Hand-over note after the visit to the skate maker

They need a lever buckle for the cuff strap of an inline skate. It will go on several models and be sold as a spare, 100,000 a year. The same buckle must fit left and right skates. We supply only the lever half; the strap, its receiver, the screws and the nuts stay theirs.

**What it must fit**
- The outside of the cuff, curved to about 67 mm radius.
- Two M4 button-head screws (ISO 7380, 7.6 mm heads), 15.4 mm apart round the cuff, driven from outside with the buckle complete.
- A toothed strap 10 mm wide and 3 mm thick, with a steel cross pin in its head, 2.5 x 20 mm (ISO 8734).

**What the skater does**
The strap's length is set once at the receiver and must stay set when the strap is taken off the buckle. One stroke of the lever should take up at least 20 mm of strap. With 200 N in the strap, closing may take no more than 60 N at the lever's tip. Once shut, the strap's own pull must keep it shut. A slack strap must not drop out while the lever is being swung.

With no strap on, the shut lever must not rattle or fall open when the skates are carried. A finger should open it with 5 N or less at the tip, and from there it should swing freely.

**Strength**
- 500 N in the strap with the lever shut, with no lasting bend.
- A 60 N shove on the tip at either end of the swing, with no lasting damage.

**Limits**
- Shut: 80 mm long, 40 mm wide, and no more than 18 mm proud of the cuff.
- Mass: 70 g.
- Use: outdoors, in rain and road grit.

Processes and suppliers are open.

# The design

**What the numbers ask for**

Three loads size the buckle: 200 N of strap while a hand closes it, 500 N with it shut, and a 60 N shove on the tip at either stop. The 60 N closing limit and the 20 mm of take-up pull against each other, so I settle the lever's proportions first.

**Getting the strap past the pivot**

1. **An over-centre lever.** A ratchet that winds in the strap would lose the length setting at each release. I hook the strap's head into a lever instead, and swing the hooking point round a pivot until the strap's line lies below the axis. Its pull then holds the lever shut.

2. **No pin across the middle.** One axle through both sides is the obvious pivot. But the strap comes down from above as the lever closes, and would land on it. With a 4.15 mm axle and a 3 mm strap, its centre would stay 2.1 + 1.5 = 3.6 mm above the axis and pull the lever open. So the lever is a fork with an 11.6 mm slot, and each arm has its own short rivet. The strap sinks between them and passes 3.4 mm below the axis. At 200 N that gives 200 x 3.4 = 680 N mm, closing.

3. **Seats 17.5 mm from the pivot, tip at 65.5 mm.** Closing takes at most 200 x 17.5 / 65.5 = 53 N. A lever at the full 80 mm length could have seats at about 22 mm, but the skater would carry 9 mm more lever for take-up that isn't needed. Seats at 12 mm would move only 24 mm in all, too close to the 20 mm wanted once the strap's bends take their share. At 17.5 mm they move 35 mm.

**Holding a slack strap**

4. **A track in each arm.** An open hook would drop the strap as soon as it went slack. Here the cross pin is laid in a 21 mm wide notch and slides along a curved track in each arm to its seat. The track is 3.95 mm high. Two hooks, 1.3 mm deep, hang from its roof, one in front of the seat and one near the notch. Their slopes let the pin ride inward and their steep faces stop it coming back. To unhook, the slack pin is pressed onto the floor and slid out through gaps of about 2.8 mm.

**Keeping an empty lever shut**

5. **A plastic leaf under the bosses.** A torsion spring round each pivot would push on the lever through the whole swing, and the brief wants it free once open. I put a moulded leaf between the lugs and a small cam under each boss. The cam's tip swings 2.2 mm above the steel floor and the leaf's lands stand 2.9 mm above it, so the leaf gives about 0.7 mm as the cam passes. It has 0.85 mm of room beneath. The 50 degree ramp holds the lever shut, and the long back slope lets it go. Past about 40 degrees the cams are clear.

**Carrying the pull into the cuff**

6. **A 1.5 mm S355 steel base with rims.** The pivot stands 8 mm above the floor. At 500 N the floor sees 500 x 8.75 = 4,400 N mm. A plain strip 28.2 mm wide has a section modulus of 28.2 x 1.5² / 6 = 10.6 mm³ and would reach 414 MPa, above the 355 MPa yield. So each lug runs on along the floor as a low rim, 4.6 mm high at its start. That brings the bending just ahead of the lugs to about 160 MPa.

7. **Dished screw seats.** The dishes are 1.2 mm deep and lower the screw heads. The 5 mm holes are pitched at 16 mm along the floor, which matches the screws' 15.4 mm down at the cuff. The slot passes a 7.6 mm head and its key.

8. **Shoulder rivets.** Each has a 4.15 mm journal in a 4.3 mm lug hole and a knurled shank pressed into the arm, so steel turns in steel and the zinc is no bearing. The shoulder stops on the arm and leaves 0.35 mm under the head, so rolling the tail over can't pinch the joint.

9. **Stops on solid metal.** Shut, two feet about 3 mm square land on the base's arch. Open, at 195 degrees, a flat on each flank meets the back of its lug. The seats are farthest back at about 185 degrees, so the stop costs no take-up.

**Making 100,000 a year**

- **Lever:** hot-chamber zinc die casting, which forms the tracks and hooks without machining. Two side slides shape them, which is why each track opens through the flank. The arms' roots and the nose are cored from below. Pivot holes are cored at 2.6 mm and drilled to 3 mm. Then tumbled, polished and chrome plated.
- **Base:** blanked from coil, formed in two strokes, pierced after forming so the holes stay round and in line, tumbled and electrocoated black. Inside bends are 2.25 mm, one and a half times the sheet.
- **Spring pad:** acetal from a two-plate mould. Its hook lies under an open notch, so no slide is needed.
- **Rivets:** cold headed, knurled and zinc plated.
- **Bought parts:** none. Screws, nuts and strap belong to the skate.

**Putting it together**

1. Lay the base in a fixture, lugs up, with 1 mm free under its tail.
2. Press in the pad until its tongue snaps under the base's tab.
3. Set the lever's bosses between the lugs and press down until the holes line up.
4. Press in a rivet from each side, with an anvil in the slot.
5. Roll each hollow tail over in its recess, clear of the strap.
6. Try the swing, the click and the side play.

**Check against the brief**

- **Size:** met; 71 x 34 mm, and about 16 mm proud of the cuff.
- **Mass:** met, at about 60 g.
- **Left and right:** met; the buckle is symmetric.
- **Cuff of about 67 mm radius:** met; the dishes' undersides lie at 70 - 1.5 - 1.2 = 67.3 mm.
- **Screws from outside:** met; the 11.6 mm slot and the pad's 10.4 mm scallop both pass the 7.6 mm heads.
- **Closing force:** met; 53 N at the tip, and about 1 N more for pivot friction.
- **Take-up of 20 mm:** to be tested. The seats move 35 mm; I estimate 28 mm net.
- **Length setting kept:** met; the receiver isn't touched.
- **Strap holds the lever shut:** met with the 3 mm strap.
- **Slack strap stays in:** to be tested. With the lever far open, a thumb must first push the pin under the hooks.
- **Opening at 5 N or less:** to be tested; I estimate 2 to 4 N.
- **Free swing once open:** met past about 40 degrees.
- **No rattle or falling open:** to be tested. The shut cams press about 0.3 mm into the pad, so that some preload survives the tolerances. Acetal relaxes, so it will fade over the years, though the cams must still climb the lands. How much preload is left by then must be worked out before release, and the lands' steep ramps moved closer to the cams if it is too little.
- **500 N in the strap:** to be tested, with little to spare. I estimate a local peak near 350 MPa at the corners of the base's window, against 355. The thicker sheet called for below must bring that down, and the peak must be recalculated for it ahead of the trial.
- **60 N on the shut tip:** to be tested.
- **60 N on the open tip:** missed locally. The flats work only about 5 mm from the axis, so each takes 60 x 65.5 / (2 x 5) = 390 N. I expect their tips and the window's corners to yield a little and bed in. A harder shove would bend the base. Before release the base must go to thicker sheet and the flats must bear more fully on the lugs, and a 60 N trial at the open stop must then leave no set. Still to be worked out are the gauge, with the ribs and the 1.6 mm strip behind the window redrawn to suit it, and how the flats can reach further where the lever's rounded shoulders now cut them short. The model doesn't have either change yet: it still has the 1.5 mm sheet and the flats as described here.
- **Rain and grit:** to be tested on the finished coats.
- **100,000 a year:** not shown yet. Hard tooling for every piece suits it, but cavities and cycle times are still to be settled with the makers.

Fitting the pad also strains its tongue and ears close to what acetal bears once, so it should be snapped in only once. I still have to calculate that strain before the mould is cut.

design.py (build123d, millimetres) builds the pieces and their assembly, and ends with product, the parts list, where each made piece names the folder of its shop programs. Its other words: bodies: what moves as one, the first standing still; joins: how the copies of a body hold; joints: a tree, each at 0 in the pose drawn; holds_by: the pair that keeps a setting, or hand, or load; flexible: thin and springy; stops: copies that meet at the end of a range; order: each copy with the way it comes from, and how far; show: about six seconds of the product at work; stands: false if it is held, hung or bolted down; mounted: what a wall, door or bench holds; set: formed after fitting; bends: pressed aside as the other moves; part_of: the larger machine; yearly: how many are made in a year; spec: the ratings, loads, sizes and flows of such a product.

FILE: design.py
from math import acos, cos, degrees, radians, sin, tan

from build123d import *


# Lever: origin on the pivot axis, x toward the nose, z away from the cuff
BOSS_R, NOSE_X, WIDTH = 4.9, 65.5, 34.4
ARCH_R, ARCH_RISE, NOSE_FALL = 62, 18, 17  # the top climbs from the bosses and falls to the nose, in degrees
FLANK = [(-8, 14.8), (10, 14.8), (28, 16.1), (40, 17), (46, 17), (56, 12.9), (63, 6.5)]  # x, half width
FLANK_Z, SHOULDER_R, EDGE_R = -5, 3.8, 0.5
DRAFT, SEAT_DRAFT = 2, 1
BELLY, BELLY_R = [(2, -0.6), (32, -2.6), (49.5, -8)], 7  # x, z along the arched underside, and its blends
STOP_AT, STOP_Y, STOP_L, STOP_W = 25, 9.1, 3, 3  # a flat foot under each arm lands on the base's arch
CAM_R, CAM_REACH, CAM_AT, CAM_FLANK = 0.8, 5.8, 6, 65  # the cam under each boss that keeps the lever shut
SLOT_W, ARM_Y = 11.6, 12.2
STEP_X, STEP_Z = 8.4, 3.4  # the step in each flank clears a lug; above STEP_Z it is left flat, as the open stop
THROAT_W, THROAT_X, THROAT_R = 9.8, 56, 4
BOWL_X, BOWL_L, BOWL_W, BOWL_DEEP = 50, 13.6, 22.6, 6
NOTCH_X, NOTCH_L, NOTCH_W, NOTCH_Z, NOTCH_R = 47.6, 6.4, 21, -3.8, 2.8
DISH_X, DISH_L, DISH_W, DISH_PITCH, DISH_STEP, DISH_STEPS = 46, 18.5, 10.2, 1.8, 0.4, 5
TRACK = [(18, 2.9), (34, 0.7), (49, -3.9)]  # x, z along the slot through each arm, from the seat to the notch
PIN_D, PIN_PLAY = 2.5, 0.15  # the steel cross pin of the strap's head, ISO 8734 2.5 x 20
HOOK_AT, HOOK_H, HOOK_L, HOOK_R, HOOK_Y = (1.4, 24.8), 1.3, 7, 0.3, 11  # two teeth in each track's roof
TRACK_W = PIN_D + PIN_PLAY + HOOK_H
LEDGE = [(18, 7.4), (39, 7.4), (47, 5)]  # x, y of the inner edge of each track's floor
POCKET_X, POCKET_Y, POCKET_L, POCKET_W, POCKET_Z = 9.5, 9.1, 10, 2.8, 3.3  # cores out each arm's root
HOLLOW_X, HOLLOW_L, HOLLOW_W, HOLLOW_Z = 60, 4.5, 10, -5.8  # cores out the nose
SHANK_HOLE, CORED_HOLE = 3, 2.6
CLINCH_Y, CLINCH_ROOM = 6.5, 5.4  # the recess in which a rivet is rolled over

# Base: origin on the floor under the pivot
T = 1.5
BEND_R = 1.5 * T
PIVOT_H, BASE_TILT = 8, 14
BASE_X, FLAT_X, CUFF_R, END_AT = -7, 9, 70, 27.5
LUG_Y, LUG_R, LUG_BACK, LUG_FRONT = 12.6, 4.3, 6, 30  # a lug's edges lean so many degrees; its back runs straight to the floor
FLOOR_Y = LUG_Y - BEND_R - 0.1  # half the width of the tail and of the far end
RIM_H, RIM = 4.6, [(14.5, 3.55), (24.5, 0)]
LUG_HOLE = 4.3
TAIL_R, RIM_R, LUG_BLEND, PUNCH_R = 1, 3, 2.5, 0.7
HOLE_D, HOLE_AT, HOLE_PITCH = 5, 4.6, 16  # clearance for M4; measured along the arch
DIMPLE_D, DIMPLE_DEEP, DIMPLE_SLOPE, DIMPLE_R = 8, 1.2, 40, 0.4  # seat for an ISO 7380 M4 head
RIB_Y, RIB_R, RIB_H, RIB_FROM, RIB_TO = 8.1, 2.3, 0.6, 6, 21.3
TAB_W, TAB_X, TAB_TIP, TAB_H, TAB_RAMP = 5.4, -5.4, -3.6, 0.75, 1.1
WINDOW_W, WINDOW_X = TAB_W + 2 * T, -1.2  # the window round the tab

# Spring pad: same origin as the base
PAD_X, PAD_END, PAD_W, PAD_R = -7.2, 16.8, 25, 2.2
LEAF, LEAF_GAP, LEAF_W = 1.3, 0.85, 21.4
HEEL_X, HEEL_GAP, FOOT_L, FOOT_W, FOOT_AT = -6, 0.2, 1, 1.4, 6.8
LAND_Y, LAND_FROM, LAND_TO = 5.8, -0.7, 6
LAND_H, LAND_RAMP, LAND_R = 0.78, 50, 0.4
SCALLOP_R, GROOVE_X, GROOVE_R, GROOVE_DEEP = 5.2, 3.4, 4.5, 0.15
CUTOUT_W, CUTOUT_X, TONGUE_W = 7, 0, 5.4
TONGUE, PLAY, BARB, BARB_LEAD, ROOT_R = 0.9, 0.1, 0.5, 25, 0.3
TOE_X, TOE_Z = TAB_TIP - BARB, TAB_H - T - PLAY / 2
TOE_END = TOE_Z - PLAY - (BARB + PLAY) / tan(radians(BARB_LEAD))

# Rivet: origin under the head
HEAD_D, HEAD_H, HEAD_DOME, CLINCH_D, CLINCH_H = 5, 1, 0.3, 4.3, 0.45
JOURNAL_D, END_PLAY = LUG_HOLE - 0.15, 0.35
KNURL_D, KNURL_L, TAIL_D, BORE_D, BORE_DEEP = SHANK_HOLE + 0.05, 4, SHANK_HOLE - 0.1, 2, 0.8
HEAD_Y = LUG_Y + T + END_PLAY
JOURNAL_L, GRIP = HEAD_Y - ARM_Y, HEAD_Y - CLINCH_Y

OPEN = 195  # the steps in the lever's flanks lie against the backs of the lugs

ON_FLOOR = (Align.CENTER, Align.CENTER, Align.MIN)
SLOPE = tan(radians(DRAFT))
SHUT = Rot(Y=-BASE_TILT) * Pos(Z=-PIVOT_H)  # where the base lies under the shut lever


def polar(r, angle, centre=(0, 0)):
    """The point r from centre in a side view, angle degrees from straight up toward the nose."""
    return Vector(centre) + Vector(sin(radians(angle)), cos(radians(angle))) * r


def both_sides(half):
    """A closed outline from its corners on the side +y."""
    return half[::-1] + [(x, -y) for x, y in half]


ARCH = polar(BOSS_R - ARCH_R, -ARCH_RISE)
BROW = polar(ARCH_R, NOSE_FALL, ARCH)
CUFF = Vector(FLAT_X, -CUFF_R)
TRACK_LINE = Edge.make_three_point_arc(*TRACK)
LUG_X = -LUG_R / cos(radians(LUG_BACK)) - (PIVOT_H - BEND_R) * tan(radians(LUG_BACK))
LUG_END = (LUG_R / cos(radians(LUG_FRONT)) + (PIVOT_H - RIM_H) * tan(radians(LUG_FRONT)), RIM_H)
LUG_APEX = polar(LUG_R / sin(radians(LUG_BACK + LUG_FRONT) / 2), (LUG_BACK - LUG_FRONT) / 2, (0, PIVOT_H))
HOLES = [HOLE_AT, HOLE_AT + HOLE_PITCH]
TAB_WINDOW = both_sides([(TAB_TIP, TAB_W / 2), (TAB_X, TAB_W / 2), (TAB_X, WINDOW_W / 2), (WINDOW_X, WINDOW_W / 2)])


def on_nose(x, deep):
    """A plane parallel to the top of the nose, so deep under it at x."""
    return Plane((x, 0, BROW.Y - (x - BROW.X) * tan(radians(NOSE_FALL)) - deep)).rotated((0, NOSE_FALL, 0))


def on_arch(along):
    """The plane that touches the base's floor so far along its arch."""
    angle = degrees(along / CUFF_R)
    at = polar(CUFF_R, angle, CUFF)
    return Plane((at.X, 0, at.Y)).rotated((0, angle, 0))


def under_lever():
    """All that lies under the lever: round the bosses and cams, along the belly, and round the feet that stop on the base."""
    cam = polar(CAM_REACH - CAM_R, 180 - CAM_AT)
    back, front = 180 - CAM_AT + degrees(acos((BOSS_R - CAM_R) / (CAM_REACH - CAM_R))), 180 - CAM_FLANK
    start = polar(BOSS_R + 0.1, 265)
    with BuildPart() as under:
        with BuildSketch(Plane.XZ) as side:
            with BuildLine():
                RadiusArc(start, polar(BOSS_R, back), -BOSS_R)
                Line(polar(BOSS_R, back), polar(CAM_R, back, cam))
                tip = RadiusArc(polar(CAM_R, back, cam), polar(CAM_R, front, cam), -CAM_R)
                ramp = IntersectingLine(tip @ 1, tip % 1, Edge.make_three_point_arc(*BELLY))
                arch = ThreePointArc(ramp @ 1, *BELLY[1:])
                Polyline(arch @ 1, (100, (arch @ 1).Y), (100, -40), (-40, -40), (-40, start.Y), start)
            make_face()
            fillet([side.vertices().sort_by_distance(arch @ end)[0] for end in (0, 1)], BELLY_R)
        extrude(amount=60, both=True)
        with BuildSketch(Plane(SHUT * on_arch(STOP_AT).location)), Locations((0, STOP_Y), (0, -STOP_Y)):
            RectangleRounded(STOP_L, STOP_W, EDGE_R)
        extrude(amount=1.5, taper=-5 * DRAFT, mode=Mode.SUBTRACT)
    return under.part


def flank_cuts():
    """The track for the strap's pin, the step for the lug and the cored pivot hole, in the arm at -y."""
    with BuildSketch() as hook:
        Polygon((0, -HOOK_H), (HOOK_L, 0), (HOOK_L, 1), (0, 1), align=None)
        fillet(hook.vertices().sort_by(Axis.Y)[0], HOOK_R)
    along = [s / TRACK_LINE.length for s in HOOK_AT]
    inner = Plane.XZ.offset(THROAT_W / 2 - 0.2)
    with BuildPart() as cuts:
        with BuildSketch(inner):
            SlotArc(TRACK_LINE, TRACK_W)
        extrude(amount=25, taper=-SEAT_DRAFT)
        # the pin rides over each hook toward the pivot: one keeps it in its seat, the other in the track
        with BuildSketch(inner):
            with Locations(*[Pos(TRACK_LINE @ u) * Rot(Z=TRACK_LINE.tangent_angle_at(u)) * Pos(Y=TRACK_W / 2) for u in along]):
                add(hook.sketch)
        extrude(amount=HOOK_Y + inner.origin.Y, taper=SEAT_DRAFT, mode=Mode.SUBTRACT)
        with BuildSketch(Plane.XZ.offset(ARM_Y)):
            lean = OPEN - 180 - BASE_TILT + LUG_BACK
            foot, crest = [(LUG_R / cos(radians(lean)) + z * tan(radians(lean)), z) for z in (STEP_Z, 10)]
            Polygon(crest, (-10, 10), (-10, -10), (STEP_X, -10), (STEP_X, -1), foot, align=None)
        extrude(amount=15)
        with BuildSketch(Plane.XZ.offset(ARM_Y)):
            Circle(CORED_HOLE / 2)
        extrude(amount=CLINCH_Y - ARM_Y - 0.2, taper=SEAT_DRAFT)
    return cuts.part


def belly_cuts():
    """The room between the tracks' floors, the recesses for the rivets' tails, and the pockets."""
    with BuildPart() as cuts:
        with BuildSketch(Plane.XY.offset(BOSS_R)) as plan:
            Polygon(both_sides(LEDGE), align=None)
            fillet(plan.vertices(), 1)
        extrude(amount=-15, taper=-SEAT_DRAFT)
        with BuildSketch(Plane.XZ), Locations(TRACK_LINE.arc_center):
            Circle(TRACK_LINE.radius)
        extrude(amount=WIDTH, both=True, mode=Mode.INTERSECT)
        with BuildPart() as recess:
            with BuildSketch(Plane.XZ):
                with BuildLine():
                    CenterArc((0, 0), CLINCH_ROOM / 2, 0, 360)
                    Line((-CLINCH_ROOM / 2 - 10 * SLOPE, -10), (CLINCH_ROOM / 2 + 10 * SLOPE, -10))
                make_hull()
            extrude(amount=ARM_Y)
            split(bisect_by=Plane((0, -CLINCH_Y, 0), z_dir=(0, 1, -tan(radians(SEAT_DRAFT)))))
            mirror(about=Plane.XZ)
        with BuildPart() as pockets:
            with BuildSketch(Plane.XY.offset(POCKET_Z)), Locations((POCKET_X, POCKET_Y), (POCKET_X, -POCKET_Y)):
                RectangleRounded(POCKET_L, POCKET_W, 1.2)
            with BuildSketch(Plane.XY.offset(HOLLOW_Z)), Locations((HOLLOW_X, 0)):
                RectangleRounded(HOLLOW_L, HOLLOW_W, 2)
            extrude(amount=-10, taper=-DRAFT)
            fillet([e for pocket in pockets.solids() for e in pocket.edges().group_by(Axis.Z)[-1]], 1)
    return cuts.part


def thumb_dish():
    """Curved steps that go down from the nose toward the window."""
    with BuildPart() as dish:
        for step in range(DISH_STEPS):
            for inset, deep in ((step - 0.25, step - 0.5), (step + 0.5, step + 1)):
                with BuildSketch(on_nose(DISH_X, deep * DISH_STEP)):
                    Ellipse((DISH_L - inset * DISH_PITCH) / cos(radians(NOSE_FALL)), DISH_W - inset * DISH_PITCH)
            loft()
        split(bisect_by=Plane.YZ.offset(BOWL_X))
    return dish.part


def lever_casting():
    low, high = -12, 10
    rim = [*FLANK, (NOSE_X, 0), *[(x, -y) for x, y in FLANK[::-1]]]
    with BuildPart() as lever:
        # plan, drafted toward the window
        for z in (low, high):
            k = 1 - (z - FLANK_Z) * SLOPE / (WIDTH / 2)
            with BuildSketch(Plane.XY.offset(z)):
                with BuildLine():
                    flank = Spline([(NOTCH_X + (x - NOTCH_X) * k, y * k) for x, y in rim])
                    Line(flank @ 1, flank @ 0)
                make_face()
        loft()
        # side view: boss, arch and straight nose; then the round shoulder
        with BuildSketch(Plane.XZ):
            with BuildLine():
                back = PolarLine(polar(BOSS_R, DRAFT - 90), 15, 270 - DRAFT)
                boss = RadiusArc(back @ 0, polar(BOSS_R, -ARCH_RISE), BOSS_R)
                RadiusArc(boss @ 1, BROW, ARCH_R)
                nose = PolarLine(BROW, 40, -NOSE_FALL)
                Polyline(nose @ 1, ((nose @ 1).X, (back @ 1).Y), back @ 1)
            make_face()
        extrude(amount=WIDTH, both=True, mode=Mode.INTERSECT)
        fillet(lever.faces().filter_by(GeomType.BSPLINE)[0].edges().filter_by_position(Axis.Z, low + 1, high), SHOULDER_R)
        # slot between the arms
        with BuildSketch(Plane.XY.offset(low - 1)), Locations((NOTCH_X + NOTCH_L / 2, 0)):
            RectangleRounded(70, SLOT_W + 2 * (low - 1) * SLOPE, 2, align=(Align.MAX, Align.CENTER))
        extrude(amount=high - low, taper=-DRAFT, mode=Mode.SUBTRACT)
        fillet([e for e in lever.edges(Select.NEW) if e.bounding_box().max.Z > -2], EDGE_R)
        add([flank_cuts(), flank_cuts().mirror(Plane.XZ)], mode=Mode.SUBTRACT)
        fillet([e for e in lever.edges(Select.NEW) if abs(abs(e.center().Y) - ARM_Y) < 0.01 and e.center().X < BOSS_R - 1 and e.center().Z > low + 3], EDGE_R)
        add(under_lever(), mode=Mode.SUBTRACT)
        # window: throat, bowl, and a notch across it that lets the strap's pin down into the tracks
        with BuildSketch(Plane.XY.offset(low)), Locations((THROAT_X + (low - NOTCH_Z) * SLOPE, 0)):
            RectangleRounded(20, THROAT_W + 2 * (low - NOTCH_Z) * SLOPE, THROAT_R, align=(Align.MAX, Align.CENTER))
        extrude(amount=high - low, taper=-DRAFT, mode=Mode.SUBTRACT)
        with BuildSketch(on_nose(BOWL_X, -0.2)):
            Ellipse(BOWL_L / 2 / cos(radians(NOSE_FALL)), BOWL_W / 2)
        with BuildSketch(on_nose(BOWL_X, BOWL_DEEP)):
            Ellipse(THROAT_X - BOWL_X, THROAT_W / 2 - 0.3)
        loft(mode=Mode.SUBTRACT)
        with BuildSketch(Plane.XY.offset(NOTCH_Z)), Locations((NOTCH_X, 0)):
            RectangleRounded(NOTCH_L, NOTCH_W, NOTCH_R)
        extrude(amount=high, taper=-DRAFT, mode=Mode.SUBTRACT)
        add([thumb_dish(), belly_cuts()], mode=Mode.SUBTRACT)
    return lever.part


def make_lever():
    with BuildPart() as lever:
        add(lever_casting())
        with Locations(Plane.XZ):
            Hole(SHANK_HOLE / 2)
    return lever.part


def over_floor(gap):
    """All that lies more than gap above the base's floor, which is flat at the hinge and then curved to the cuff."""
    with BuildPart() as room:
        with BuildSketch(Plane.XZ):
            with BuildLine():
                arch = CenterArc(CUFF, CUFF_R + gap, 90, -35)
                Polyline(arch @ 1, ((arch @ 1).X, 20), (-30, 20), (-30, gap), arch @ 0)
            make_face()
        extrude(amount=28, both=True)
    return room.part


def base_form(t):
    """The room over the formed base, down to t under its top face."""
    slope = radians(DIMPLE_SLOPE)
    seat = DIMPLE_D / 2 + t * tan(slope / 2)
    with BuildPart() as dimple:
        Cone(seat, seat + 2 / tan(slope), 2, align=ON_FLOOR)
        fillet(dimple.edges().sort_by(Axis.Z)[0], DIMPLE_R + t)
    with BuildPart() as form:
        add(over_floor(-t))
        # sides, bent up
        Box(100, 2 * (LUG_Y + t), 100, mode=Mode.INTERSECT)
        fillet([e for e in form.edges() if abs(e.center().Y) > 1 and e.bounding_box().max.Z < 1], BEND_R + t)
        # dished seats for the screws
        with Locations(*[on_arch(s).offset(-DIMPLE_DEEP - t) for s in HOLES]):
            add(dimple.part)
        fillet(form.edges(Select.NEW), DIMPLE_R + T - t)
        # ribs
        ends = [on_arch(s).offset(RIB_H - RIB_R) for s in (RIB_FROM, RIB_TO)]
        with BuildSketch(Plane(ends[0].origin, x_dir=(0, 1, 0), z_dir=ends[0].x_dir)), Locations((RIB_Y, 0), (-RIB_Y, 0)):
            Circle(RIB_R - t)
        revolve(axis=Axis((CUFF.X, 0, CUFF.Y), (0, 1, 0)), revolution_arc=degrees((RIB_TO - RIB_FROM) / CUFF_R), mode=Mode.SUBTRACT)
        with Locations(*ends), Locations((0, RIB_Y), (0, -RIB_Y)):
            Sphere(RIB_R - t, rotation=(0, 90, 0), mode=Mode.SUBTRACT)
        # raised tab
        with BuildSketch(Plane.XZ), Locations((TAB_X, -t)):
            reach = (TAB_TIP + WINDOW_X) / 2 - TAB_X
            Polygon((0, 0), (0, -T), (reach, -T), (reach, TAB_H), (TAB_RAMP, TAB_H), align=None)
        extrude(amount=(TAB_W + T) / 2, both=True, mode=Mode.SUBTRACT)
    return form.part


def make_base():
    with BuildPart() as base:
        add(base_form(T))
        add(base_form(0), mode=Mode.SUBTRACT)
        # side view of the lugs and rims
        with BuildSketch(Plane.XZ) as side:
            Polygon((BASE_X, BEND_R), (BASE_X, -20), (50, -20), (50, RIM[-1][1]), *RIM[::-1], LUG_END, LUG_APEX, (LUG_X, BEND_R), align=None)
            for corner, radius in ((LUG_APEX, LUG_R), (LUG_END, LUG_BLEND)):
                fillet(side.vertices().sort_by_distance(corner)[0], radius)
            with Locations((0, PIVOT_H)):
                Circle(LUG_HOLE / 2, mode=Mode.SUBTRACT)
        extrude(amount=20, both=True, mode=Mode.INTERSECT)
        # plan: the sides end square, in round corners, and a window lies round the tab
        with BuildSketch():
            for x, radius in ((LUG_X - 15, TAIL_R), (RIM[-1][0] + 15, RIM_R)):
                with Locations((x, FLOOR_Y + 5), (x, -FLOOR_Y - 5)):
                    RectangleRounded(30, 10, radius)
            with BuildLine():
                FilletPolyline(TAB_WINDOW, radius=PUNCH_R, close=True)
            make_face()
        extrude(amount=20, both=True, mode=Mode.SUBTRACT)
        split(bisect_by=Plane(on_arch(END_AT).origin, z_dir=-on_arch(END_AT).x_dir))
        fillet([e for end in (0, -1) for e in base.faces().sort_by(Axis.X)[end].edges() if e.length < 2 * T], PUNCH_R)
        with Locations(*[on_arch(s) for s in HOLES]):
            Hole(HOLE_D / 2)
    return base.part


def make_spring_pad():
    top, front = LEAF_GAP + LEAF, TAB_TIP + PLAY
    with BuildPart() as pad:
        # leaf: follows the floor
        add(over_floor(LEAF_GAP))
        add(over_floor(top), mode=Mode.SUBTRACT)
        # it bends between two feet on the base's ribs and a heel, which slopes down under the opened lever's back
        with Locations(on_arch(FOOT_AT).offset(RIB_H)), Locations((0, RIB_Y), (0, -RIB_Y)):
            Box(FOOT_L, FOOT_W, LEAF, align=ON_FLOOR)
        with BuildSketch(Plane.XZ):
            Polygon((PAD_X, 0), (HEEL_X, 0), (HEEL_X + HEEL_GAP, HEEL_GAP), (LAND_FROM, LEAF_GAP), (PAD_X, LEAF_GAP), align=None)
        extrude(amount=PAD_W, both=True)
        # two ears hang beside the base's tail and take the cams' drag to the backs of the lugs
        with BuildSketch(Plane.XY.offset(TOE_END)), Locations(*[(LUG_X - 2, side * (FLOOR_Y + PLAY + 2)) for side in (1, -1)]):
            RectangleRounded(4, 4, TAIL_R + PLAY)
        extrude(amount=top - TOE_END)
        with Locations(SHUT.inverse() * Rot(Y=-OPEN) * Pos(ARCH.X, 0, ARCH.Y)):
            Cylinder(ARCH_R + PLAY, 2 * PAD_W, rotation=(90, 0, 0), mode=Mode.SUBTRACT)
        # plan, with a cutout for the tab and a scallop round the first screw
        with BuildSketch() as plan:
            with Locations((PAD_X, 0)):
                Rectangle(PAD_END - PAD_X, LEAF_W, align=(Align.MIN, Align.CENTER))
                Rectangle(LUG_X - PAD_X, PAD_W, align=(Align.MIN, Align.CENTER))
                Rectangle(2 * (CUTOUT_X - PAD_X), CUTOUT_W, mode=Mode.SUBTRACT)
            with Locations((on_arch(HOLE_AT).origin.X + 10, 0)):
                SlotCenterToCenter(20, 2 * SCALLOP_R, mode=Mode.SUBTRACT)
            fillet(plan.vertices().group_by(Axis.X)[0] + plan.vertices().group_by(Axis.X)[-1], PAD_R)
        extrude(amount=5, both=True, mode=Mode.INTERSECT)
        with Locations((GROOVE_X, 0, top + GROOVE_R - GROOVE_DEEP)):
            Cylinder(GROOVE_R, 2 * LAND_Y, rotation=(90, 0, 0), mode=Mode.SUBTRACT)
        # lands: each cam rests against the steep ramp, and runs down the long one once it is over the crest
        for side in (1, -1):
            with BuildSketch(Plane.XZ.offset(side * LAND_Y)) as land:
                crest = (LAND_FROM + LAND_H / tan(radians(LAND_RAMP)), top + LAND_H)
                Polygon(crest, (LAND_FROM, top), (LAND_FROM - 0.5, top), (LAND_FROM, top - 0.5), (LAND_TO, top), align=None)
                fillet([land.vertices().sort_by_distance(p)[0] for p in (crest, (LAND_FROM, top))], LAND_R)
            extrude(amount=side * (LEAF_W / 2 - LAND_Y))
        # tongue that snaps under the tab; its lead-in ends level with the ears, short of the dishes that stand on the cuff
        with BuildSketch(Plane.XZ) as hook:
            Polygon((CUTOUT_X, top), (CUTOUT_X - 0.4, top), (CUTOUT_X - 1.2, LEAF_GAP + TONGUE), (front, LEAF_GAP + TONGUE), (front, TOE_Z),
                    (TOE_X, TOE_Z), (TOE_X, TOE_Z - PLAY), (front, TOE_END), (front + TONGUE, TOE_END), (front + TONGUE, LEAF_GAP), (CUTOUT_X, LEAF_GAP), align=None)
            fillet(hook.vertices().sort_by_distance((front, top))[0], TONGUE + 0.4)
            fillet(hook.vertices().sort_by_distance((front + TONGUE, LEAF_GAP))[0], 0.4)
        extrude(amount=TONGUE_W / 2, both=True)
        fillet(pad.edges().filter_by(Axis.Z).filter_by_position(Axis.X, CUTOUT_X - 0.01, CUTOUT_X + 0.01), ROOT_R)
    return pad.part


def rivet_shank():
    """r, z from under the head to the tail: the journal, its shoulder, the knurl and its lead-in."""
    knurl_end = -JOURNAL_L - KNURL_L
    return [(HEAD_D / 2, 0), (JOURNAL_D / 2, 0), (JOURNAL_D / 2, -JOURNAL_L), (KNURL_D / 2, -JOURNAL_L), (KNURL_D / 2, knurl_end), (TAIL_D / 2, knurl_end - 0.3)]

def make_rivet():
    """A shoulder rivet as set: the journal turns in the lug, the knurl is tight in the arm, and the rolled tail keeps it there."""
    with BuildPart() as rivet:
        with BuildSketch(Plane.XZ) as half:
            with BuildLine():
                Polyline((0, HEAD_H), (0, BORE_DEEP - GRIP), (BORE_D / 2, BORE_DEEP - GRIP - 0.3), (BORE_D / 2, -GRIP - CLINCH_H),
                         (CLINCH_D / 2, -GRIP - CLINCH_H), (CLINCH_D / 2, -GRIP), (TAIL_D / 2, -GRIP), *rivet_shank()[::-1],
                         (HEAD_D / 2, HEAD_H - HEAD_DOME))
                TangentArc((0, HEAD_H), (HEAD_D / 2, HEAD_H - HEAD_DOME), tangent=(1, 0))
            make_face()
            fillet(half.vertices().group_by(Axis.Y)[0], 0.4)
            fillet(half.vertices().group_by(Axis.Y)[-2], 0.3)
        revolve(axis=Axis.Z)
    return rivet.part


POSE = Pos(Z=WIDTH / 2) * Rot(X=90)

if __name__ == "__main__":
    rivet = make_rivet()
    assembly = Compound(children=[
        POSE * SHUT * make_base(),  # Base-1
        POSE * SHUT * make_spring_pad(),  # Spring pad-1
        POSE * make_lever(),  # Lever-1
        *[POSE * Rot(X=turn) * Pos(Z=HEAD_Y) * rivet for turn in (-90, 90)],  # Rivet
    ])

OUTWARD = Plane(POSE * SHUT).z_dir
STRAP_FALL = 20  # the shut strap runs from the seats under the pivot to the pad's heel
PIN_AT = polar((TRACK_W - PIN_D) / 2, 270 - STRAP_FALL, TRACK[0])
SEAT = (POSE * Pos(PIN_AT.X, 0, PIN_AT.Y)).position  # midway between the two seats

product = {
    "name": "Skate cuff buckle",
    "yearly": 100000,
    "part_of": "inline skate",
    "stands": False,
    "mounted": ["Base-1"],  # the two M4 screws and the strap belong to the skate
    "pieces": {
        "Base": {"folder": "base", "material": "structural steel S355", "finish": "black paint"},  # S355MC strip, electrocoated
        "Spring pad": {"folder": "spring_pad", "material": "acetal (POM)", "finish": "black plastic", "flexible": True},
        "Lever": {"folder": "lever", "material": "zinc", "finish": "chrome"},  # ZP3, polished, copper-nickel-chrome plated
        "Rivet": {"folder": "rivet", "material": "cold-heading steel C10C", "finish": "zinc steel", "set": True},
    },
    "bodies": {"base": ["Base-1", "Spring pad-1"], "lever": ["Lever-1", "Rivet-1", "Rivet-2"]},
    "joins": [["Spring pad-1", "Base-1", "snap"], ["Rivet-1", "Lever-1", "stake"], ["Rivet-2", "Lever-1", "stake"],  # the hollow tails are rolled over
              ["Rivet-1", "Lever-1", "press"], ["Rivet-2", "Lever-1", "press"]],
    "joints": [{"name": "open", "type": "hinge", "on": "base", "moves": "lever", "at": POSE.position, "axis": [0, 0, -1],
                "range": [0, OPEN], "holds_by": ["Spring pad-1", "Lever-1"]}],  # the pad snaps it shut; past 40 degrees it swings free
    "stops": [{"joint": "open", "at": 0, "between": ["Lever-1", "Base-1"]},
              {"joint": "open", "at": OPEN, "between": ["Lever-1", "Base-1"]}],
    "bends": [["Spring pad-1", "Lever-1"]],
    "order": [
        {"put": ["Base-1"]},
        {"put": ["Spring pad-1"], "from": OUTWARD, "travel": 15},
        {"put": ["Lever-1"], "from": OUTWARD, "travel": 25},
        {"put": ["Rivet-1"], "from": [0, 0, 1], "travel": 15},
        {"put": ["Rivet-2"], "from": [0, 0, -1], "travel": 15},
    ],
    "show": [{"move": {"open": 20}, "seconds": 0.8}, {"move": {"open": 140}, "seconds": 2.2},
             {"move": {"open": 20}, "seconds": 2.4}, {"move": {"open": 0}, "seconds": 0.4}],
    "spec": {
        "size": [71, None, 34],
        "grams": 60,
        # the strap's proof pull on the seats, and a hand on the nose at either stop
        "loads": [{"on": "Lever-1", "newtons": 500, "at": SEAT, "way": [-cos(radians(STRAP_FALL)), sin(radians(STRAP_FALL)), 0]},
                  {"joint": "open", "newtons": 60}],
    },
}
